**Kick-off: 1U rack mount kit for a gateway and a switch**

Installers in small offices have a desktop gateway and a small desktop switch, neither of which can be screwed into a rack. They need a kit that mounts both, with the switch's mains adapter, in one unit of a 19-inch rack. We expect 3,000 kits a year. The appliances, adapter and power leads belong to the customer.

What it must take:
- Gateway: 141.8 x 127.6 x 30 mm, 520 g. Five network ports, lamps, reset and a USB-C power inlet are on its front. Its power comes from the back of the rack on a 3.6 mm lead with a 12 x 6.5 mm plug grip.
- Switch: 203 x 76 x 33 mm, 320 g. Seven ports, a lamp and reset are on its front; the eighth port and the power inlet are on its back.
- Adapter: 74 x 76 x 28.5 mm, 250 g.

Targets:
1. It mounts on the front posts only, to IEC 60297: front 482.6 mm wide, M6 fixings 465.1 x 31.75 mm apart, 450 mm between posts, 44.45 mm per unit.
2. It reaches no more than 250 mm back from its front face, for shallow wall cabinets.
3. The kit weighs under 1.5 kg without the customer's units.
4. Every front port, lamp and reset stays usable, and the switch's eighth port can be used from the front. Apart from cables and rack screws, nothing stands proud of the front.
5. Plugs pushed or pulled with 30 N move no appliance more than 2 mm.
6. It is rated for 3 kg, and when loaded must not touch full-height equipment in the unit below.
7. On a bench, either appliance can be exchanged without tools.
8. It works in dry indoor cabinets, in still air with no fan. The appliances give off about 15 W.

## Design

**What the rack and the appliances demand**

The three units weigh 1.09 kg. The rated 3 kg governs the structure. Spread evenly, it acts about 108 mm behind the front. With 1.2 kg of tray, the moment at the posts is 4.2 x 9.81 x 108 = 4,450 N·mm. Over screws 31.75 mm apart, that is 140 N, or 70 N at each upper screw.

Height is tighter than strength. A 43.7 mm panel in a 44.45 mm unit leaves 0.75 mm to a full-height neighbour, and powder takes some of that. A loaded floor at the panel's lower edge would sag through this gap, so the floor stands 3 mm above the ears' lower edge. Nothing may hang below it.

**Decisions**

1. **Both appliances face forward, side by side.** Together they take 345 mm of the 440 mm between the tray's walls. The gateway goes on the left and the switch on the right. A strip 90 mm wide stays free between their inner guides for the eighth port and the cables.

2. **The adapter lies behind the switch.**
   - Behind the gateway, even with only 46 mm of sliding room, the depth would be 129 + 46 + 5.5 (tie heads) + 76 + 12 = 269 mm, over the limit.
   - In the middle strip it would fit by width, but would fill the space where the patch cable turns round.
   - Behind the switch, the stack is 77.5 + 46 + 5.5 + 76 + 12 = 217 mm.

3. **One folded tray of 1.5 mm HC300LA steel.** It yields from 300 MPa. DC01 may yield from 140 MPa, too little for the ears at 3 kg. In 2 mm sheet the 1.20 kg chassis would weigh 1.60 kg, over the limit by itself. Aluminium of the same thickness has a third of the stiffness. Even with its lower weight, it would sag about twice as far as steel.

4. **The walls carry the load into the ears.** Two walls 19 mm high have a section modulus of 2 x 1.5 x 19² / 6 = 180 mm³, so 4,450 N·mm gives 25 MPa in them. The flat ears are the weaker section, as the check shows. At the front each wall rises to the panel's full height and is welded to the back of its ear over 15.7 mm. Without that seam, the moment would reach the ears by twisting the panel. A flange folded back along the panel's top stiffens it between the ears. The body is 445 mm wide at its widest, before powder, against 450 mm between posts.

5. **The panel is the front stop.** The windows are 120 x 20.5 mm for the gateway and 172 x 22.5 mm for the switch. Both are lower than the cases, so a pulled plug draws the case against the panel. The windows are cut right out, so an unused bay stays open.

6. **Hooks hold the cases down.** Each case slides forward under two hooks 30 mm wide, which reach 8 mm over it. The outer hooks rise from the walls. The inner ones are cut from the floor under the cases, which saves separate brackets. Side play is 0.5 mm each side, or 0.42 mm after powder. The switch's hooks end 44.5 mm behind the front, so it is free after 43 mm of travel and has 46 mm. A low guide behind its inner hook lines it up where it is set down.

7. **A bent tongue is the rear stop.** Screws would need tools. A spring tongue 40 mm long in this sheet, lifted 6 mm, would see 3 x 210,000 x 1.5 x 6 / (2 x 40²) = 1,770 MPa, so it cannot spring. I let it yield instead, in two webs 2.5 mm wide and 8 mm long.
   - A thumb raises it 10 degrees. At 380 MPa, the highest yield of this grade, the webs need 2 x 2.5 x 1.5² / 4 x 380 = 1,070 N·mm, or about 31 N at 35 mm.
   - The tip then stands about 0.9 mm behind the case.
   - A 30 N push at the switch's outermost port turns the case about the panel at its far end, so the tip takes 30 x 157 / 99.5 = 47 N. It acts about 5.5 mm above the webs: 260 N·mm / 1.875 mm³ = 139 MPa. The softest DC01 would have no margin; this sheet has more than twice the strength needed.
   - Pressed flat again, it frees the case.

8. **The eighth port comes forward through a keystone coupler.** Latched in the panel itself, the coupler would stand about 8.5 mm proud. It therefore latches in a second plate, whose front is 8.8 mm behind the panel's face. Folding that plate down from the top flange would leave a channel 7.3 mm wide and nearly 40 mm deep, with no room for a punch. It is a separate bracket, located in a floor slot and a flange notch and welded at both.
   - Its 1.2 mm sheet is 1.36 mm thick with powder, in the coupler's 1.8 mm catch. The tray's 1.5 mm sheet would reach 1.66 mm, over the usual 1.6 mm limit.
   - At 30 N over a 38 mm span, the strips beside the hole see 285 N·mm / 2.66 mm³ = 107 MPa, below the 140 MPa from which their DC01 may yield.

9. **Ties pass through raised lugs.** A tie through plain floor slots would hang 1.2 mm below the tray, and take nearly all of the 1.4 mm that the sag at 3 kg leaves there. Six lugs, 9 mm high, have eyes 7 mm wide through their bends, so the ties stay above the floor's underside. Two ties hold the adapter between four lugs, and two hold the leads. A spare pair of plain slots lies at the rear, where a tie would hang just as low; a seventh lug must replace it before release, or it must go.

10. **The gateway's lead reaches the front through the panel's foot.** Its 12 x 6.5 mm grip will not pass the 7 x 8 mm notch. A 15 x 10 mm hole in the floor lets the plug through before racking, and a slot leads the cord from there into the notch.

**Making 3,000 a year**

- **Chassis:** laser cutting and a press brake suit this volume; a die for a blank this size would not pay. All the brake's bends share a 1.5 mm inside radius, with reliefs where they end inside the sheet. Both faces of the blank are brushed. The front corners have 0.75 mm gaps for folding, then are TIG-welded in a jig that holds the panel square.
- **Keystone bracket:** laser-cut, tumbled, and welded in the same jig.
- **Earth stud:** M5 x 12, welded to the floor by capacitor discharge. A silicone cap keeps the powder off its thread and off a ring of floor 14 mm across.
- **Finish:** 80 µm of powder over the welded tray. It takes 0.16 mm from every opening, which the clearances allow for.
- **Bought:** a shielded Cat6 keystone coupler, a shielded patch cable, four 3.6 x 300 mm nylon ties, and the earth stud with a serrated flange nut.

**Loading the tray**

1. Tilt the coupler in from behind and snap it into its bracket.
2. Set each appliance behind its hooks, slide it forward and raise its retainer.
3. Thread two ties through their lugs, lay the adapter on them and close them.
4. Fit the patch cable and the switch's power plug, leaving a slack loop so that the switch can slide back.
5. Bring the gateway's lead through the floor and notch, and plug it in.
6. Tie both leads down and trim the ties.
7. Fasten an earth lead from the rack to the tray's stud, with enough slack to draw the tray out, then screw the tray to the front posts.

**Check against the brief**

| Target | Verdict |
|---|---|
| 1. Rack interface | Met: 482.6 mm front, 43.7 mm high in a 44.45 mm unit, holes 465.1 x 31.75 mm apart, body about 445 mm between posts 450 mm apart |
| 2. Depth 250 mm | Met: 217 mm |
| 3. Mass 1.5 kg | Met: 1.26 kg |
| 4. Ports and flush front | Met: all lie within the windows, and the coupler is flush. The tightest, the switch's lamp, has 0.6 mm to the edge for 0.5 mm of play and powder; the gateway's lead loops out in front of the panel |
| 5. 30 N at plugs, 2 mm | To be tested: the play allows about 0.9 mm at a case's middle, 1.4 mm at an outermost port and 1.7 mm at the switch's far corner. The coupler's plastic latch is to be tested too, as is the adapter, which only the ties' grip holds against its mains plug |
| 6. 3 kg, clear of the unit below | Not yet shown: up to 2.3 mm of sag in a gap of 3.7 mm leaves 1.4 mm, which the panel's drop on its screws and its squareness must share; to be tested |
| 7. Exchange without tools | Met for both appliances: a thumb moves the retainers with about 31 N, the switch has 46 mm for the 43 mm it needs, and the gateway's way back is open; replacing the adapter means cutting ties |
| 8. Still air, indoors | Top and rear are open; temperatures are to be tested |

On target 6, a floor level with the ears' lower edge would sag an estimated 0.7 mm at the middle of the rear edge with the actual units, which would use up the whole gap. At 3 kg it would sag 1.3 to 1.9 mm, with about 190 MPa at the ears' roots. A full upturned rear lip would block the gateway, which slides 12 mm past that edge. A partial lip would help, but not surely enough.

The floor and its windows therefore sit 3 mm higher against the ears, which makes the gap 0.75 + 3 = 3.75 mm, or 3.7 mm under the powder. This shortens the seams behind the ears from 18.7 to 15.7 mm. If sag and stress grow in full proportion, by 18.7 / 15.7 = 1.19, the sag at 3 kg reaches 1.9 x 1.19 = 2.3 mm and leaves 1.4 mm free. The panel can drop 0.4 mm on its M6 screws, so the welding jig must hold it square to the floor within 1.0 mm over 217 mm, about a quarter of a degree. The ears' roots then see 190 x 1.19 = 226 MPa, which the sheet's 300 MPa bears without set. All of this is to be tested.

Other trade-offs:
- The retainers' webs bear only a limited number of bends, perhaps some dozens. Each bend strains their surface by 0.75 / 46 = 1.6%, whatever the grade of steel. That life, and the powder's hold on them, are to be tested.
- The powder insulates the tray, which carries a mains adapter. An M5 stud, free of powder, therefore stands on the floor at the right rear, so that the installer can bond the tray to the rack's earth.
- Exchanging an appliance means taking the tray out of the rack, with a driver for its screws and an 8 mm spanner for the earth nut.

design.py (build123d, millimetres) builds the pieces and their assembly, and ends with product, the parts list, where each made piece names the folder of its shop programs. Its other words: bodies: what moves as one, the first standing still; joins: how the copies of a body hold; joints: a tree, each at 0 in the pose drawn; after: joints that move first; lifts_off: kept on by its weight, or free to be pulled out; stops: copies that meet at the end of a range; cables: drawn only; order: each copy with the way it comes from, and how far; show: about six seconds of the product at work; stands: false if it is held, hung or bolted down; mounted: what a wall, door or bench holds; set: formed after fitting; comes_out: pulls right out; prop: only held or worked on; in_place: wound, tied or threaded where it sits; limbs: a latch, tab or flap that bends as part of its piece; carries: the load of its use; yearly: how many are made in a year; spec: the ratings, loads, sizes and flows of such a product; turn: leaves its place by turning; tools: tool points with their payload.

FILE: design.py
"""1U rack kit for a desktop gateway and a small switch: a folded steel chassis, a keystone coupler, a patch cable and four ties."""
from math import cos, radians

from build123d import *


# Sheet
T, R = 1.5, 1.5  # thickness; inside radius of every bend
RO = R + T
SLIT, CORNER = 1.5, 2  # width of reliefs and lancing cuts; radius of free corners

# Panel: 19-inch rack, 1U (IEC 60297), ovals for M6
PANEL_W, HEIGHT, DEPTH = 482.6, 43.7, 217
LIFT = 3  # the floor's underside, at z = 0 in the chassis's own frame, stands so far above the ears' lower edge: room to sag under load
TOP = HEIGHT - LIFT
HOLES_X, HOLES_Z, OVAL_L, OVAL_D = 465.1, 31.75, 10.5, 7

# Tray
BODY_W, WALL_H = 443, 19
WALL_X, FLOOR_W = BODY_W / 2 - T, BODY_W - 2 * RO
FLANGE, WING_W, WING_D, WING_OVER = 10, 15, 15, 1  # a wing stands out past its wall, with a round lead-in for the finger
FINGER_Y, FINGER_GAP = 7, 0.75  # each wall's finger swings in between the ear and a wing, with room for a degree either way in the panel's bend
WALL_Y, WALL_STEP = 7.5, 25  # below the step the wall keeps clear of the ear in the flat; above it, it is welded to the ear
GUSSET_Y, GUSSET_Z = 25, 37
WALL_BEND_Y = 17  # the walls' bends begin behind the wings
OPENING, OPENING_AT = (104, 64), (42, 167.5)
HANGER, HANGER_AT = (7, 7), (8, 211.5)
EARTH_STUD, EARTH_FLANGE, EARTH_NUT, EARTH_AT = (5, 12), (11.8, 1), (8, 5), (205, 200)  # M5; the nut's flange, and its width across flats and height

# Bays
PLAY, HEADROOM, COAT_ROOM = 0.5, 1, 0.2  # beside and behind a case; between floor and hook; left under it for the powder
GATEWAY, GATEWAY_R, SWITCH, SWITCH_R = (141.8, 127.6, 30), 16, (203, 76, 33), 12
GATEWAY_X, SWITCH_X = -WALL_X + PLAY + GATEWAY[0] / 2, WALL_X - PLAY - SWITCH[0] / 2
GATEWAY_WINDOW, SWITCH_WINDOW = (120, 20.5), (172, 22.5)  # cut right out: both bays are in use, and push-out blanks for an empty one are left off
GATEWAY_WINDOW_AT, SWITCH_WINDOW_AT = (-151, 19.5), (SWITCH_X, 18.5)
GATEWAY_VENT, SWITCH_VENT, VENT_R = (60, 80), (50, 40), 3
HOOK_W, HOOK_REACH, GATEWAY_HOOK_Y, SWITCH_HOOK_Y = 30, 10, 85, 29.5
HOOK_OPENING = 60  # an inner hook's tongue, and room for the die at its tip
HEEL_L, HEEL_H = 19, 10  # a low guide behind the switch's inner hook lines the case up where it is set down
RETAINER_W, RETAINER_L, RETAINER_RISE = 24, 40, 10  # a tongue of the floor, pushed up by thumb until its tip props the case, and pressed flat to free it
WEB_W, WEB_L = 2.5, 8
BAYS = {"gateway": (GATEWAY_X, GATEWAY, GATEWAY_HOOK_Y, GATEWAY_VENT), "switch": (SWITCH_X, SWITCH, SWITCH_HOOK_Y, SWITCH_VENT)}

# Keystone: face 14.5 x 16.1, flush with the panel, latched in a standard hole behind it
KEY_X, KEY_Z = -20.5, 14.5  # middle and underside of the nose
NOSE_W, NOSE_H, NOSE_L, KEY_PLAY = 14.5, 16.1, FLANGE, 0.2
NOSE_BESIDE, NOSE_UNDER, NOSE_OVER = 0.3, 0.5, 1  # room in the panel: the nose rises 0.6 as it swings in
KEY_HOLE = (NOSE_W + 2 * KEY_PLAY, 19.5)
BRACKET_W, BRACKET_H = 26, TOP - 0.5  # welded in a notch of the top flange: the brake cannot fold it down from there
BRACKET_T = 1.2  # a keystone latches on a plate of 1.2 to 1.6, powder included
BRACKET_Y, BRACKET_TAB_W = NOSE_L - BRACKET_T / 2, 16  # its tab stands in a slot of the floor
KEY_FRONT_Z, SCREEN_SLIT = 7.6, (13, 5, 0.5)  # middle of the front socket; slits between the screen's fingers
COUPLER, COUPLER_DROP, KEY_REAR_Z, KEY_TILT = (17, 35.2, 21), 3.7, 5.5, 15
LATCH_W, LATCH_T, LATCH_ROOT, LATCH_POST, LATCH_GAP, BARB, BARB_L = 10, 1.2, 16.5, 2, 1.8, 1.2, 2.5

# Leads and ties
NOTCH_X, NOTCH_W, NOTCH_H = -69.5, 7, 8
KEYHOLE, KEYHOLE_Y = (15, 10), 14  # lets the gateway's plug through the floor before the tray goes into the rack
TIE_W, TIE_T, TIE_HEAD, TIE_HEAD_RISE, TIE_STUB = 3.6, 1.2, (6.5, 4.5, 5.5), 2, 1
TIE_SLOT, TIE_BRIDGE, REAR_TIE_AT = (10, 8), 10, (-47, 187)  # a spare pair of slots
ADAPTER, ADAPTER_R, ADAPTER_AT, TIE_PITCH = (74, 76, 28.5), 11, (132, 167), 40.5
LUG_W, LUG_H, LUG_OPENING, EYE_W = 15, 9, 20, 7  # the ties pass through lugs lanced up from the floor, so that nothing hangs into the unit below
LUG_SPAN, ADAPTER_Z = ADAPTER[1] + 2 * PLAY, T + TIE_T  # the adapter lies between its lugs, on the ties
GATEWAY_LUG, SPARE_LUG = Location((-55, 38, 0), -90), Location((-10, 62, 0), 90)
ADAPTER_TIES = [Pos(*ADAPTER_AT) * at for at in GridLocations(TIE_PITCH, 0, 2, 1)]
LUGS = [GATEWAY_LUG, SPARE_LUG, *[tie * Rot(Z=turn) * Pos(Y=-LUG_SPAN / 2) for tie in ADAPTER_TIES for turn in (0, 180)]]
LEAD_D, PATCH_D, TIE_BITE = 3.6, 6, 0.4  # a tie presses so far into a lead's jacket

# RJ45 (IEC 60603-7): jack 11.9 x 6.8 with latch slots of 6.3 and 4.06, eight contacts at 1.02; plug 11.68 x 6.6
JACK_W, JACK_H, JACK_DEPTH, JACK_CATCH = 11.9, 6.8, 8.8, 2.4
SLOT_W, SLOT_H, SLOT_DEPTH, THROAT_W, THROAT_H = 6.3, 1.8, 11.2, 4.06, 3.4
CONTACTS, CONTACT_PITCH, CONTACT_W = 8, 1.02, 0.5
PLUG, PLUG_LATCH_W, PLUG_LEVER_W, PLUG_SHOULDER = (11.68, 21, 6.6), 6.1, 3.25, 5.89
PLUG_NOSE, LEVER_L, LEVER_T, LEVER_RISE = 2, 18, 0.8, 14
BOOT, BOOT_L, BOOT_D = (13.5, 9.5), 22, 7
PLUG_IN = JACK_CATCH + PLUG_SHOULDER + 0.2

# Faces of the appliances, from the middle of each case and its underside
EDGE_R, SWITCH_TOP_R = 1.2, 3
GATEWAY_PORTS, GATEWAY_PITCH, GATEWAY_PORTS_X, GATEWAY_PORTS_Z = 5, 18.3, -9, 17
LINK_LAMP, GATEWAY_RESET, LINK_LAMP_D, RESET_D = (3.6, 5.5), (-59.8, 17), 1, 1.8
LAMP_SLIT = (1, 3.6)  # rises from the corner of each jack, beside its lamp
USB_X, USB_Z, USB_SHELL, USB_GRIP, USB_NECK = 43, 18, (8.3, 2.5, 6.5), (12, 6.5, 17), (5.2, 5)  # USB-C
SWITCH_PORTS, SWITCH_PITCH, SWITCH_PORTS_Z = 7, 22.5, 16
SHIELD, SHIELD_RISE, JACK_LAMP, JACK_LAMP_PITCH, JACK_LAMP_Z = (16.6, 13, 13.2), 1, (3.4, 2, 2.6), 10.6, 5.2
SHIELD_SEAM = 0.4  # the gap in the case round each jack
STATUS_LAMP, STATUS_LAMP_D, SWITCH_RESET = (-84, 17.5), 2.8, (80.5, 8)
UPLINK_X, DC_X, DC_BARREL, DC_GRIP = -66, -40, (5.5, 9), (9, 22)
INLET_PINS, INLET_D, INLET_DEPTH, INLET_PIN = ((-5, 10.5), (5, 10.5), (0, 15)), 8.6, 14, (2.4, 11)  # IEC 60320 C6

FROM_EDGE, FROM_FRONT = (Align.CENTER, Align.MIN), (Align.CENTER, Align.MIN, Align.MIN)


def bend(centre, along, start, length):
    """A right-angle bend about an axis through centre: a quarter turn about 'along', from the side 'start'."""
    with BuildPart() as quarter:
        with BuildSketch(Plane(centre, x_dir=start, z_dir=along)):
            Circle(RO)
            Circle(R, mode=Mode.SUBTRACT)
            Rectangle(RO, RO, align=Align.MIN, mode=Mode.INTERSECT)
        extrude(amount=length / 2, both=True)
    return quarter.part


def lance(width, length):
    """The cut round a tongue that runs from the origin along y, with round reliefs at its root."""
    with BuildSketch() as cut:
        Rectangle(width + 2 * SLIT, length + SLIT, align=FROM_EDGE)
        with GridLocations(width + SLIT, 0, 2, 1):
            Circle(SLIT / 2)
    return cut.sketch


def tongue(width, length):
    """A tab that runs from the origin along y, its free corners rounded."""
    with BuildSketch() as tab:
        Rectangle(width, length, align=FROM_EDGE)
        fillet(tab.vertices().group_by(Axis.Y)[-1], CORNER)
    return tab.sketch


def lug():
    """A tie lug that faces y at the origin and is lanced from that side; its eye is cut through the bend."""
    with BuildPart() as hoop:
        with GridLocations((LUG_W + EYE_W) / 2, 0, 2, 1):
            add(bend((0, -RO, RO), (1, 0, 0), (0, 0, -1), (LUG_W - EYE_W) / 2))
        with BuildSketch(Plane.XZ), Locations((0, RO)):
            add(tongue(LUG_W, LUG_H - RO))
        extrude(amount=T)
    return hoop.part


def retainer(raised):
    """A tongue on two webs that runs from the origin along y; raised, the webs curve up evenly."""
    centre = Pos(Z=T / 2 + WEB_L / radians(RETAINER_RISE))
    with BuildPart() as prop:
        with BuildSketch(Plane.XZ), GridLocations(RETAINER_W - WEB_W, 0, 2, 1):
            Rectangle(WEB_W, T, align=FROM_EDGE)
        if raised:
            revolve(axis=Axis.X.located(centre), revolution_arc=RETAINER_RISE)
        else:
            extrude(amount=-WEB_L)
        with BuildSketch(centre * Rot(X=RETAINER_RISE) * centre.inverse() if raised else Pos(Y=WEB_L)):
            add(tongue(RETAINER_W, RETAINER_L - WEB_L))
        extrude(amount=T)
    return prop.part


def retainer_root(case):
    """The y at which a retainer's webs leave the floor."""
    return T + case[1] + PLAY + RETAINER_L


def make_chassis(fitted=True):
    """Cut and folded from one blank. As it leaves the brake (fitted=False) its front corners are open and its retainers flat."""
    with BuildPart() as chassis:
        # Floor
        with BuildSketch():
            with Locations((0, RO)):
                Rectangle(FLOOR_W, DEPTH - RO, align=FROM_EDGE)
            with BuildSketch(mode=Mode.SUBTRACT):
                for size, at in (OPENING, OPENING_AT), (HANGER, HANGER_AT), (KEYHOLE, (NOTCH_X, KEYHOLE_Y)):
                    with Locations(at):
                        RectangleRounded(*size, 1)
                with Locations((NOTCH_X, 0)):
                    Rectangle(NOTCH_W, KEYHOLE_Y, align=FROM_EDGE)
                with Locations(REAR_TIE_AT), GridLocations(TIE_BRIDGE + TIE_SLOT[0], 0, 2, 1):
                    RectangleRounded(*TIE_SLOT, 1)
                with Locations(*LUGS), Locations((0, -RO)):
                    add(lance(LUG_W, LUG_OPENING))
                with Locations((KEY_X, BRACKET_Y)):
                    Rectangle(BRACKET_TAB_W + 2 * KEY_PLAY, BRACKET_T + 2 * KEY_PLAY)
                for x, case, _, vent in BAYS.values():
                    with Locations((x, T + case[1] / 2)):
                        RectangleRounded(*vent, VENT_R)
        extrude(amount=T)
        with Locations(*LUGS):
            add(lug())

        # Panel with its ears
        with BuildSketch(Plane.XZ):
            with Locations((0, HEIGHT / 2 - LIFT)):
                RectangleRounded(PANEL_W, HEIGHT, CORNER)
            with BuildSketch(mode=Mode.SUBTRACT):
                with Locations((0, HEIGHT / 2 - LIFT)), GridLocations(HOLES_X, HOLES_Z, 2, 2):
                    SlotOverall(OVAL_L, OVAL_D)
                with Locations((0, -LIFT)):  # only the ears reach below the floor
                    Rectangle(FLOOR_W + SLIT, 2 * LIFT)
                with Locations((0, TOP / 2)):
                    with GridLocations(0, TOP, 1, 2):
                        Rectangle(FLOOR_W, 2 * RO)
                    with GridLocations(FLOOR_W + SLIT, TOP, 2, 2):
                        SlotCenterToCenter(2 * RO, SLIT, rotation=90)
                for window, at in (GATEWAY_WINDOW, GATEWAY_WINDOW_AT), (SWITCH_WINDOW, SWITCH_WINDOW_AT):
                    with Locations(at):
                        RectangleRounded(*window, 1)
                with Locations((KEY_X, KEY_Z - NOSE_UNDER)):
                    Rectangle(NOSE_W + 2 * NOSE_BESIDE, NOSE_UNDER + NOSE_H + NOSE_OVER, align=FROM_EDGE)
                with Locations((NOTCH_X, 0)):
                    SlotOverall(2 * NOTCH_H, NOTCH_W, rotation=90)
        extrude(amount=-T)
        for x0, x1 in (-FLOOR_W / 2, NOTCH_X - NOTCH_W / 2), (NOTCH_X + NOTCH_W / 2, FLOOR_W / 2):
            add(bend(((x0 + x1) / 2, RO, RO), (1, 0, 0), (0, -1, 0), x1 - x0))

        # Top flange, with a wing at each end and a notch that locates the keystone bracket
        add(bend((0, RO, TOP - RO), (1, 0, 0), (0, 0, 1), FLOOR_W))
        with BuildSketch(Plane.XY.offset(TOP)):
            with Locations((0, RO)):
                Rectangle(FLOOR_W, FLANGE - RO, align=FROM_EDGE)
            with Locations((0, FINGER_Y + FINGER_GAP)), GridLocations(BODY_W + 2 * WING_OVER - WING_W, 0, 2, 1):
                RectangleRounded(WING_W, WING_D - FINGER_Y - FINGER_GAP, WING_OVER, align=FROM_EDGE)
            with Locations((KEY_X, BRACKET_Y)):
                Rectangle(BRACKET_W + 2 * KEY_PLAY, BRACKET_T + 2 * KEY_PLAY, mode=Mode.SUBTRACT)
        extrude(amount=-T)

        # Side walls, each with a gusset and a finger at the front
        for side in -1, 1:
            add(bend((side * FLOOR_W / 2, (WALL_BEND_Y + DEPTH) / 2, RO), (0, -side, 0), (0, 0, -1), DEPTH - WALL_BEND_Y))
            with BuildSketch(Plane.YZ.offset(side * WALL_X)) as wall:
                Polygon((WALL_Y, RO), (DEPTH, RO), (DEPTH, WALL_H), (GUSSET_Y, WALL_H), (FINGER_Y, GUSSET_Z), (FINGER_Y, TOP),
                        (T + FINGER_GAP, TOP), (T + FINGER_GAP, WALL_STEP), (WALL_Y, WALL_STEP), align=None)
                fillet(wall.vertices().group_by(Axis.X)[-1].sort_by(Axis.Y)[-1], CORNER)
                if fitted:  # TIG, in a jig that holds the panel square: a seam down the back of the ear, and a tack to the wing
                    with Locations((T, WALL_STEP)):
                        Rectangle(FINGER_GAP, TOP - WALL_STEP, align=Align.MIN)
                    with Locations((FINGER_Y, TOP - T)):
                        Rectangle(FINGER_GAP, T, align=Align.MIN)
            extrude(amount=side * T)

        for x, case, hook_y, _ in BAYS.values():
            # Two hooks guide the case and reach over it: the outer one rises from the wall, the inner one is lanced from under the case
            top, heel = T + case[2] + HEADROOM + T, HEEL_L if case is SWITCH else 0
            for side in -1, 1:
                face = x + side * (case[0] / 2 + PLAY)
                if side * x < 0:
                    with BuildSketch(Location((face + side * RO, hook_y + heel / 2, 0), 90 * side)):
                        add(lance(HOOK_W + heel, HOOK_OPENING))
                    extrude(amount=T, mode=Mode.SUBTRACT)
                    add(bend((face + side * RO, hook_y + heel / 2, RO), (0, side, 0), (0, 0, -1), HOOK_W + heel))
                with BuildSketch(Plane.YZ.offset(face)):
                    with Locations((hook_y, RO)):
                        Rectangle(HOOK_W, top - 2 * RO, align=FROM_EDGE)
                    with Locations((hook_y + heel / 2, RO)):
                        add(tongue(HOOK_W + heel, HEEL_H - RO))
                extrude(amount=side * T)
                add(bend((face - side * R, hook_y, top - RO), (0, side, 0), (0, 0, 1), HOOK_W))
                with BuildSketch(Location((face - side * R, hook_y, top), 90 * side)):
                    add(tongue(HOOK_W, HOOK_REACH - RO))
                extrude(amount=-T)

            # Retainer: it points forward at the back of the case, and stays where it is put
            root = Location((x, retainer_root(case), 0), 180)
            with BuildSketch(root):
                add(lance(RETAINER_W, RETAINER_L))
            extrude(amount=T, mode=Mode.SUBTRACT)
            add(root * retainer(raised=fitted))
    return chassis.part


def make_keystone_bracket():
    """A flat plate with the keystone hole, lying down; origin at the end of its tab."""
    with BuildPart() as bracket:
        with BuildSketch():
            Rectangle(BRACKET_TAB_W, T, align=FROM_EDGE)
            with Locations((0, T)):
                Rectangle(BRACKET_W, BRACKET_H - T, align=FROM_EDGE)
            with Locations((0, KEY_Z)):
                Rectangle(*KEY_HOLE, align=FROM_EDGE, mode=Mode.SUBTRACT)
        extrude(amount=BRACKET_T)
    return bracket.part


def make_earth_stud():
    """Foot at z = 0; drawn with its nut run down."""
    with BuildPart() as stud:
        for d, length in EARTH_STUD, EARTH_FLANGE:
            Cylinder(d / 2, length, align=(Align.CENTER, Align.CENTER, Align.MIN))
        with BuildSketch():
            RegularPolygon(EARTH_NUT[0] / 2, 6, major_radius=False)
        extrude(amount=EARTH_NUT[1])
    return stud.part


def jack_room():
    """The hollow of an RJ45 jack: mouth at y = 0, running to +y, latch up."""
    with BuildPart() as room:
        with Locations((0, 0, -JACK_H / 2)):
            Box(JACK_W, JACK_DEPTH, JACK_H, align=FROM_FRONT)
            Box(SLOT_W, SLOT_DEPTH, JACK_H + SLOT_H, align=FROM_FRONT)
            Box(THROAT_W, JACK_CATCH, JACK_H + THROAT_H, align=FROM_FRONT)
        with Locations((0, JACK_CATCH, JACK_H / 2)):
            Box(SLOT_W, SLOT_DEPTH - JACK_CATCH, THROAT_H, align=FROM_FRONT)
    return room.part


def screen_slits(*rows):
    """The slits that part a shielded jack's side fingers: rows -1, 0 and 1 lie at its floor, middle and roof."""
    with BuildPart() as slits:
        with Locations(*[(0, SCREEN_SLIT[1] / 2, row * (JACK_H - SCREEN_SLIT[2]) / 2) for row in rows]):
            Box(*SCREEN_SLIT)
    return slits.part


def case_of(size, radius, top_radius=EDGE_R):
    """A rounded case: front at y = 0, underside at z = 0."""
    with BuildPart() as case:
        with BuildSketch():
            RectangleRounded(*size[:2], radius, align=FROM_EDGE)
        extrude(amount=size[2])
        fillet(case.edges().group_by(Axis.Z)[0], EDGE_R)
        fillet(case.edges().group_by(Axis.Z)[-1], top_radius)
    return case.part


GATEWAY_JACKS = [Pos(GATEWAY_PORTS_X, 0, GATEWAY_PORTS_Z) * at for at in GridLocations(GATEWAY_PITCH, 0, GATEWAY_PORTS, 1)]
SWITCH_JACKS = [Pos(Z=SWITCH_PORTS_Z) * at for at in GridLocations(SWITCH_PITCH, 0, SWITCH_PORTS, 1)]
UPLINK, DC_INLET = Location((UPLINK_X, SWITCH[1], SWITCH_PORTS_Z), 180), Pos(DC_X, SWITCH[1], SWITCH_PORTS_Z)
KEY_FRONT, KEY_REAR = Location((0, 0, KEY_FRONT_Z), (0, 180, 0)), Location((0, COUPLER[1], KEY_REAR_Z), 180)


def make_gateway():
    with BuildPart() as gateway:
        add(case_of(GATEWAY, GATEWAY_R))
        with Locations(*GATEWAY_JACKS):
            add(jack_room(), mode=Mode.SUBTRACT)
        with BuildSketch(Plane.XZ):
            with Locations((GATEWAY_PORTS_X, GATEWAY_PORTS_Z)), GridLocations(GATEWAY_PITCH, 0, GATEWAY_PORTS, 1):
                with Locations(LINK_LAMP):
                    Circle(LINK_LAMP_D / 2)
                with Locations((JACK_W / 2, JACK_H / 2)):
                    Rectangle(*LAMP_SLIT, align=(Align.MAX, Align.MIN))
            with Locations(GATEWAY_RESET):
                Circle(RESET_D / 2)
            with Locations((USB_X, USB_Z)):
                SlotOverall(USB_SHELL[0] + 0.1, USB_SHELL[1] + 0.1)
        extrude(amount=-USB_SHELL[2], mode=Mode.SUBTRACT)
    return gateway.part


def make_gateway_contacts():
    with BuildPart() as contacts:
        with Locations((0, JACK_DEPTH - 1, -JACK_H / 2)):
            Box(CONTACTS * CONTACT_PITCH, 1, 1, align=FROM_FRONT)
        with BuildSketch(*[Plane.YZ.offset(at.position.X) for at in GridLocations(CONTACT_PITCH, 0, CONTACTS, 1)]):
            with Locations((1, -JACK_H / 2)):
                Polygon((0, 0), (JACK_DEPTH - 1, 0), (JACK_DEPTH - 1, JACK_H / 2), align=None)
        extrude(amount=CONTACT_W / 2, both=True)
    return contacts.part

def make_switch():
    with BuildPart() as switch:
        add(case_of(SWITCH, SWITCH_R, SWITCH_TOP_R))
        with Locations(*SWITCH_JACKS), Locations((0, SHIELD[1] / 2, SHIELD_RISE)):
            Box(*SHIELD, mode=Mode.SUBTRACT)
        with BuildSketch(Plane.XZ):
            with Locations((0, SWITCH_PORTS_Z + SHIELD_RISE)), GridLocations(SWITCH_PITCH, 0, SWITCH_PORTS, 1):
                Rectangle(SHIELD[0] + 2 * SHIELD_SEAM, SHIELD[2] + 2 * SHIELD_SEAM)
            with Locations(STATUS_LAMP):
                Circle(STATUS_LAMP_D / 2)
            with Locations(SWITCH_RESET):
                Circle(RESET_D / 2)
        extrude(amount=-STATUS_LAMP_D, mode=Mode.SUBTRACT)
        with Locations(UPLINK):
            add(jack_room(), mode=Mode.SUBTRACT)
        with Locations(DC_INLET * Rot(X=-90)):
            Hole(DC_BARREL[0] / 2, DC_BARREL[1])
    return switch.part


def make_switch_jack():
    with BuildPart() as jack:
        with Locations((0, SHIELD[1] / 2, SHIELD_RISE)):
            Box(*SHIELD)
        add(jack_room(), mode=Mode.SUBTRACT)
        with Locations((0, 0, JACK_LAMP_Z)), GridLocations(JACK_LAMP_PITCH, 0, 2, 1):
            Box(*JACK_LAMP, mode=Mode.SUBTRACT)
        add(screen_slits(-1, 1), mode=Mode.SUBTRACT)
    return jack.part

def make_coupler():
    """Face at y = 0, underside of the nose at z = 0; the latch is drawn as it sits."""
    catch, top = NOSE_L - LATCH_GAP, KEY_HOLE[1]
    with BuildPart() as coupler:
        Box(NOSE_W, NOSE_L, NOSE_H, align=FROM_FRONT)
        with Locations((0, NOSE_L, -COUPLER_DROP)):
            Box(COUPLER[0], COUPLER[1] - NOSE_L, COUPLER[2], align=FROM_FRONT)
        chamfer(coupler.edges().filter_by(Axis.X).group_by(Axis.Z)[0].sort_by(Axis.Y)[0], COUPLER_DROP - KEY_PLAY)
        with BuildSketch(Plane.YZ):
            Polygon((catch - BARB_L, 0), (catch, -BARB), (catch, 0), align=None)  # fixed lug
            Polygon((catch - BARB_L, top - LATCH_T), (LATCH_ROOT, top - LATCH_T), (LATCH_ROOT, NOSE_H), (LATCH_ROOT + LATCH_POST, NOSE_H),
                    (LATCH_ROOT + LATCH_POST, top), (catch, top), (catch, top + BARB), (catch - BARB_L, top - LATCH_T / 2), align=None)  # spring latch
        extrude(amount=LATCH_W / 2, both=True)
        with Locations(KEY_FRONT, KEY_REAR):
            add(jack_room(), mode=Mode.SUBTRACT)
            add(screen_slits(-1, 0, 1), mode=Mode.SUBTRACT)
    return coupler.part


def make_patch_plug():
    """As it sits in a jack whose mouth is at y = 0."""
    back, latch = PLUG[1] - PLUG_IN, (PLUG_NOSE / 2 + PLUG_SHOULDER) / cos(radians(LEVER_RISE))
    with BuildPart() as plug:
        with Locations((0, -back, -PLUG[2] / 2)):
            Box(*PLUG, align=FROM_FRONT)
        with Locations((0, PLUG_IN, 0)):
            Box(PLUG_LATCH_W, PLUG_NOSE, PLUG[2] / 2 + LEVER_T, align=FROM_FRONT)
        with Locations(Location((0, PLUG_IN + PLUG_NOSE / 2, PLUG[2] / 2), (-LEVER_RISE, 0, 0))):
            for width, length in (PLUG_LATCH_W, latch), (PLUG_LEVER_W, LEVER_L):
                Box(width, length, LEVER_T, align=(Align.CENTER, Align.MAX, Align.MIN))
        with BuildSketch(Plane.XZ.offset(back)):
            RectangleRounded(*BOOT, CORNER)
        with BuildSketch(Plane.XZ.offset(back + BOOT_L)):
            Circle(BOOT_D / 2)
        loft()
    return plug.part


def make_usb_plug():
    with BuildPart() as plug:
        with BuildSketch(Plane.XZ):
            SlotOverall(*USB_GRIP[:2])
        extrude(amount=USB_GRIP[2])
        fillet(plug.faces().sort_by(Axis.Y)[0].edges(), EDGE_R)
        with BuildSketch(Plane.XZ.offset(USB_GRIP[2])):
            Circle(USB_NECK[0] / 2)
        extrude(amount=USB_NECK[1])
        with BuildSketch(Plane.XZ):
            SlotOverall(*USB_SHELL[:2])
        extrude(amount=-USB_SHELL[2])
    return plug.part


def make_dc_plug():
    with BuildPart(Plane.XZ) as plug:
        Cylinder(DC_BARREL[0] / 2, DC_BARREL[1], align=(Align.CENTER, Align.CENTER, Align.MIN))
        Cylinder(DC_GRIP[0] / 2, DC_GRIP[1], align=(Align.CENTER, Align.CENTER, Align.MAX))
    return plug.part


def make_adapter():
    inlet = Plane.YZ.shift_origin((0, ADAPTER[1] / 2, 0)).offset(INLET_DEPTH - ADAPTER[0] / 2)
    with BuildPart() as adapter:
        add(case_of(ADAPTER, ADAPTER_R))
        for (d, length), mode in ((INLET_D, INLET_DEPTH), Mode.SUBTRACT), (INLET_PIN, Mode.ADD):
            with BuildSketch(inlet), Locations(*INLET_PINS):
                Circle(d / 2)
            extrude(amount=-length, mode=mode)
    return adapter.part


def make_tie(bundle, head):
    """Drawn tight round a bundle with these corners in y and z, its tail cut off; head is the corner that bears the head."""
    with BuildPart() as tie:
        with Locations((0, head[0], head[1] + TIE_HEAD_RISE)):
            Box(*TIE_HEAD, align=(Align.CENTER, Align.MAX, Align.MAX))
        fillet(tie.edges(), 1)
        with Locations((0, head[0], head[1])):
            Box(TIE_W, TIE_HEAD[1] + TIE_STUB, TIE_T, align=(Align.CENTER, Align.MAX, Align.MAX))
        with BuildSketch(Plane.YZ):
            Polygon(*bundle, align=None)
            offset(amount=TIE_T)
        extrude(amount=TIE_W / 2, both=True)
        with BuildSketch(Plane.YZ):
            Polygon(*bundle, align=None)
        extrude(amount=TIE_HEAD[0], both=True, mode=Mode.SUBTRACT)
    return tie.part


def make_adapter_tie():
    """Through two lugs, under the adapter and over it."""
    front = [(-ADAPTER[1] / 2, ADAPTER_Z + ADAPTER[2]), (-LUG_SPAN / 2 - T, LUG_H), (-LUG_SPAN / 2 - T, ADAPTER_Z)]
    return make_tie(front + [(-y, z) for y, z in reversed(front)], front[0])


def make_lead_tie():
    """Round a lug and the lead that lies against it."""
    outside = -T - LEAD_D + TIE_BITE
    return make_tie([(outside, LUG_H), (outside, RO), (0, RO), (0, LUG_H)], (outside, LUG_H))


tray_at = Pos(Z=LIFT)  # the ears' lower edge lies at z = 0
gateway_at, switch_at = (tray_at * Pos(x, T, T + COAT_ROOM) for x in (GATEWAY_X, SWITCH_X))
key_at, adapter_at, usb_at = tray_at * Pos(KEY_X, 0, KEY_Z), tray_at * Pos(*ADAPTER_AT, ADAPTER_Z), gateway_at * Pos(USB_X, 0, USB_Z)

if __name__ == "__main__":
    contacts, switch_jack, patch_plug = make_gateway_contacts(), make_switch_jack(), make_patch_plug()
    adapter_tie, lead_tie = make_adapter_tie(), make_lead_tie()
    assembly = Compound(children=[
        tray_at * make_chassis(),  # Chassis-1
        tray_at * Location((KEY_X, NOSE_L, 0), (90, 0, 0)) * make_keystone_bracket(),  # Keystone bracket-1
        tray_at * Pos(*EARTH_AT, T) * make_earth_stud(),  # Earth stud-1
        key_at * make_coupler(),  # Keystone coupler-1
        gateway_at * make_gateway(),  # Gateway-1
        *[gateway_at * jack * contacts for jack in GATEWAY_JACKS],  # Gateway contacts
        switch_at * make_switch(),  # Network switch-1
        *[switch_at * jack * switch_jack for jack in SWITCH_JACKS],  # Shielded jack
        adapter_at * Pos(Y=-ADAPTER[1] / 2) * make_adapter(),  # Adapter-1
        *[tray_at * at * adapter_tie for at in ADAPTER_TIES],  # Adapter tie
        *[tray_at * at * lead_tie for at in (GATEWAY_LUG, SPARE_LUG)],  # Lead tie
        *[at * patch_plug for at in (key_at * KEY_REAR, switch_at * UPLINK)],  # Patch plug
        usb_at * make_usb_plug(),  # USB plug-1
        switch_at * DC_INLET * make_dc_plug(),  # DC plug-1
    ])


def point(place, *xyz):
    return list((place * Pos(*xyz or (0, 0, 0))).position)


GATEWAY_UNIT = ["Gateway-1", *[f"Gateway contacts-{i + 1}" for i in range(GATEWAY_PORTS)]]
SWITCH_UNIT = ["Network switch-1", *[f"Shielded jack-{i + 1}" for i in range(SWITCH_PORTS)]]
GATEWAY_OUT, UNPLUG = GATEWAY_HOOK_Y + HOOK_W / 2, 12
SWITCH_OUT = ADAPTER_AT[1] - ADAPTER[1] / 2 - TIE_HEAD[1] - TIE_STUB - SWITCH[1] - T  # back at the ties' heads it is clear of its hooks, and lifts out
BOOT_END, ON_FLOOR = BOOT_L + PLUG[1] - PLUG_IN, T + LEAD_D / 2
gateway_tied, spare_tied = (tray_at * at * Pos(0, -T - LEAD_D / 2, (RO + LUG_H) / 2) for at in (GATEWAY_LUG, SPARE_LUG))
BACK, FORTH, LEFT, RIGHT, UP, DOWN = [0, 1, 0], [0, -1, 0], [-1, 0, 0], [1, 0, 0], [0, 0, 1], [0, 0, -1]
GATEWAY_IS = {"bought": "desktop gateway 5 V 6 W", "prop": True}
SWITCH_IS = {"bought": "desktop 8-port Ethernet switch 54 V 9 W, the customer's own, not supplied with the kit"}

product = {
    "name": "1U rack kit for a gateway and a switch",
    "yearly": 3000,
    "pieces": {
        "Chassis": {"folder": "chassis", "material": "steel HC300LA", "finish": "#2f3648 paint", "set": True},
        "Keystone bracket": {"folder": "keystone_bracket", "material": "steel DC01", "finish": "#2f3648 paint"},
        "Earth stud": {"bought": "M5 x 12 weld stud with a serrated flange nut", "finish": "nickel", "grams": 3},
        "Keystone coupler": {"bought": "shielded Cat6 RJ45 keystone coupler", "material": "PC-ABS V0", "finish": "nickel", "inside": "black plastic", "grams": 12},
        "Patch plug": {"bought": "RJ45 plug with boot, on a shielded Cat6 patch cable", "material": "PC", "finish": "#d5d5d0 plastic", "grams": 5},
        "Adapter tie": {"bought": "cable tie 3.6 x 300", "material": "PA6", "finish": "black plastic", "grams": 2},
        "Lead tie": {"bought": "cable tie 3.6 x 300, cut short", "material": "PA6", "finish": "black plastic", "grams": 1},
        "Gateway": {**GATEWAY_IS, "material": "PC", "finish": "white plastic", "inside": "#b4b0b8 plastic", "grams": 518},
        "Gateway contacts": {**GATEWAY_IS, "material": "phosphor bronze", "finish": "gold", "grams": 0.4},
        "Network switch": {**SWITCH_IS, "material": "PC", "finish": "white plastic", "inside": "grey plastic", "grams": 299},
        "Shielded jack": {**SWITCH_IS, "finish": "nickel", "inside": "black plastic", "grams": 3},
        "Adapter": {"bought": "mains adapter 54 V 60 W", "prop": True, "material": "PC", "finish": "white plastic", "inside": "#b4b0b8 plastic", "grams": 250},
        "USB plug": {"bought": "USB-C plug on the gateway's lead", "prop": True, "material": "PVC", "finish": "white plastic", "grams": 4},
        "DC plug": {"bought": "barrel plug on the adapter's lead", "prop": True, "material": "PVC", "finish": "white plastic", "grams": 5},
    },
    "bodies": {"tray": ["Chassis-1"], "gateway": GATEWAY_UNIT, "switch": [*SWITCH_UNIT, "Patch plug-2"], "plug": ["USB plug-1"], "barrel": ["DC plug-1"]},
    "joins": [
        ["Keystone bracket-1", "Chassis-1", "weld"],  # TIG, in the same jig as the corners: a stitch at the floor and one at the flange
        ["Earth stud-1", "Chassis-1", "weld"],  # by capacitor discharge; capped while the tray is coated
        ["Keystone coupler-1", "Keystone bracket-1", "snap"],
        ["Patch plug-1", "Keystone coupler-1", "snap"], ["Patch plug-2", "Network switch-1", "snap"],
        *[["Adapter-1", f"Adapter tie-{i}", "rests"] for i in (1, 2)],  # it lies on the ties that strap it down, and comes away when they are cut
        *[[f"{tie}-{i}", "Chassis-1", "tie"] for tie in ("Adapter tie", "Lead tie") for i in (1, 2)],
    ],
    # The retainers are no springs: their webs yield, and they stay where they are bent; placed in the chassis's own frame
    "limbs": [{"name": f"{bay} retainer", "of": "Chassis-1", "axis": RIGHT, "range": [0, RETAINER_RISE], "at": [x, retainer_root(case) - WEB_L / 2, T / 2],
               "box": [[x - RETAINER_W / 2 - PLAY, T + case[1], 0], [x + RETAINER_W / 2 + PLAY, retainer_root(case) - WEB_L / 2, WALL_H]]}
              for bay, (x, case, _, _) in BAYS.items()],
    "joints": [
        {"name": "unplug gateway", "type": "slide", "on": "tray", "moves": "plug", "at": point(usb_at), "axis": FORTH, "range": [0, UNPLUG], "comes_out": True},
        {"name": "unplug switch", "type": "slide", "on": "switch", "moves": "barrel", "at": point(switch_at * DC_INLET), "axis": BACK, "range": [0, UNPLUG], "comes_out": True},
        {"name": "gateway out", "type": "slide", "on": "tray", "moves": "gateway", "at": point(gateway_at), "axis": BACK, "range": [0, GATEWAY_OUT],
         "comes_out": True, "after": {"unplug gateway": UNPLUG, "gateway retainer": RETAINER_RISE}},
        {"name": "switch out", "type": "slide", "on": "tray", "moves": "switch", "at": point(switch_at), "axis": BACK, "range": [0, SWITCH_OUT],
         "lifts_off": True, "after": {"switch retainer": RETAINER_RISE}},  # it lifts off only at the far end, clear of its hooks
    ],
    "stops": [{"joint": "gateway out", "at": 0, "between": ["Gateway-1", "Chassis-1"]}, {"joint": "switch out", "at": 0, "between": ["Network switch-1", "Chassis-1"]},
              {"joint": "switch out", "at": SWITCH_OUT, "between": ["Network switch-1", "Adapter tie-1"]},
              {"joint": "unplug gateway", "at": 0, "between": ["USB plug-1", "Gateway-1"]}, {"joint": "unplug switch", "at": 0, "between": ["DC plug-1", "Network switch-1"]}],
    "cables": [
        {"d": PATCH_D, "finish": "#d5d5d0 plastic", "through": [  # coupler to the switch's rear port
            ["tray", point(key_at * KEY_REAR, 0, -BOOT_END, 0), [0, 1, -0.3]], ["tray", point(tray_at, -26, 102, 6), [-0.2, 1, -0.3]],
            ["tray", point(tray_at, -25, 144, 7), [0.5, 1, 0.1]], ["tray", point(tray_at, 20, 166, 15), [1, -0.4, 0.1]], ["switch", point(switch_at * UPLINK, 0, -BOOT_END, 0), FORTH]]},
        {"d": LEAD_D, "finish": "white plastic", "through": [  # gateway's lead: through the notch and a tie
            ["plug", point(usb_at, 0, -USB_GRIP[2] - USB_NECK[1], 0), FORTH], ["tray", point(tray_at, -85, -43, 15.5), [1, 0, -0.3]],
            ["tray", point(tray_at, NOTCH_X, 0, NOTCH_H - NOTCH_W / 2), BACK], ["tray", point(gateway_tied), BACK],
            ["tray", point(tray_at, -25, 84, ON_FLOOR), [1, 0.4, 0]], ["tray", point(tray_at, 60, 122, ON_FLOOR), RIGHT],
            ["tray", point(tray_at, 160, 122, ON_FLOOR), RIGHT], ["tray", point(tray_at, 176, 150, ON_FLOOR), BACK],
            ["tray", point(tray_at, 176, DEPTH, ON_FLOOR), BACK]]},
        {"d": LEAD_D, "finish": "white plastic", "through": [  # adapter to switch, its spare length in two turns through a tie
            ["tray", point(adapter_at, ADAPTER[0] / 2, 0, ADAPTER[2] / 2), RIGHT], ["tray", point(tray_at, 195, 146, 16.5), [-0.2, -1, 0]],
            ["tray", point(tray_at, 160, 108, 16), [-1, -0.4, 0.2]], ["switch", point(tray_at, 113, 96, 29), LEFT], ["switch", point(tray_at, 55, 88, 27), LEFT],
            ["tray", point(tray_at, 5, 68, 33), [-0.7, -0.7, -0.1]], ["tray", point(tray_at, -6, 44, 16), DOWN],
            ["tray", point(spare_tied, 0, 0, -LEAD_D / 2 + TIE_BITE), BACK], ["tray", point(tray_at, 8, 82, 16), UP],
            ["tray", point(tray_at, 8, 64, 29), FORTH], ["tray", point(tray_at, -2, 47, 18), DOWN],
            ["tray", point(spare_tied, 0, 0, LEAD_D / 2 - TIE_BITE), BACK], ["switch", point(tray_at, 22, 98, 9), [1, 0.8, 0]],
            ["switch", point(tray_at, 66, 136, 8), RIGHT], ["switch", point(tray_at, 82, 120, 12), [0, -1, 0.4]],  # a slack loop lets the switch slide back while plugged in
            ["barrel", point(switch_at * DC_INLET, 0, DC_GRIP[1], 0), FORTH]]},
    ],
    "order": [
        {"put": ["Chassis-1"]},
        {"put": ["Keystone bracket-1"], "from": UP, "travel": 50},
        {"put": ["Earth stud-1"], "from": UP, "travel": 50},
        {"put": ["Keystone coupler-1"], "turn": {"at": point(key_at, 0, NOSE_L, 0), "axis": LEFT, "angle": KEY_TILT}, "path": [[0, 0, BARB], [0, 15, 0], [0, 0, 40]]},
        {"put": GATEWAY_UNIT, "path": [[0, GATEWAY_OUT, 0], [0, 0, 50]]},
        {"put": SWITCH_UNIT, "path": [[0, SWITCH_OUT, 0], [0, 0, 50]]},  # then both retainers are raised
        {"put": ["Adapter-1"], "from": UP, "travel": 50},
        {"put": ["Adapter tie-1", "Adapter tie-2"], "in_place": "tied"},
        {"put": ["Patch plug-1", "Patch plug-2", "DC plug-1"], "path": [[0, 12, 0], [0, 0, 40]]},
        {"put": ["USB plug-1"], "from": FORTH, "travel": 20},
        {"put": ["Lead tie-1", "Lead tie-2"], "in_place": "tied"},
    ],
    "show": [
        {"move": {"unplug gateway": UNPLUG, "gateway retainer": RETAINER_RISE, "switch retainer": RETAINER_RISE}, "seconds": 1},
        {"move": {"gateway out": 80, "switch out": 30}, "seconds": 1.5},
        {"move": {"gateway out": 0, "switch out": 0}, "seconds": 1.5},
        {"move": {"gateway retainer": 0, "switch retainer": 0}, "seconds": 1},
        {"move": {"unplug gateway": 0}, "seconds": 1},
    ],
    "stands": False, "mounted": ["Chassis-1"],  # by its ears alone, on four M6 screws that belong to the rack
    "carries": [{"on": ["Chassis-1"], "newtons": 30}],
    "spec": {"size": [PANEL_W, DEPTH, HEIGHT],
             "grams": 1260,  # the kit, without the customer's units
             "rated_kg": 3,
             "loads": [{"on": socket, "newtons": 30, "way": BACK} for socket in ("Keystone coupler-1", "Gateway-1", "Network switch-1")],  # a plug is pushed in
             "mates": [["Chassis-1", "rack 19 1U"], ["Keystone bracket-1", "keystone hole"], ["Keystone coupler-1", "keystone jack"],
                       ["Keystone coupler-1", "RJ45 jack"], ["Patch plug-2", "RJ45 plug"]],
             "swap": {"pull": FORTH, "grip": "Chassis-1", "tools": True}},
}
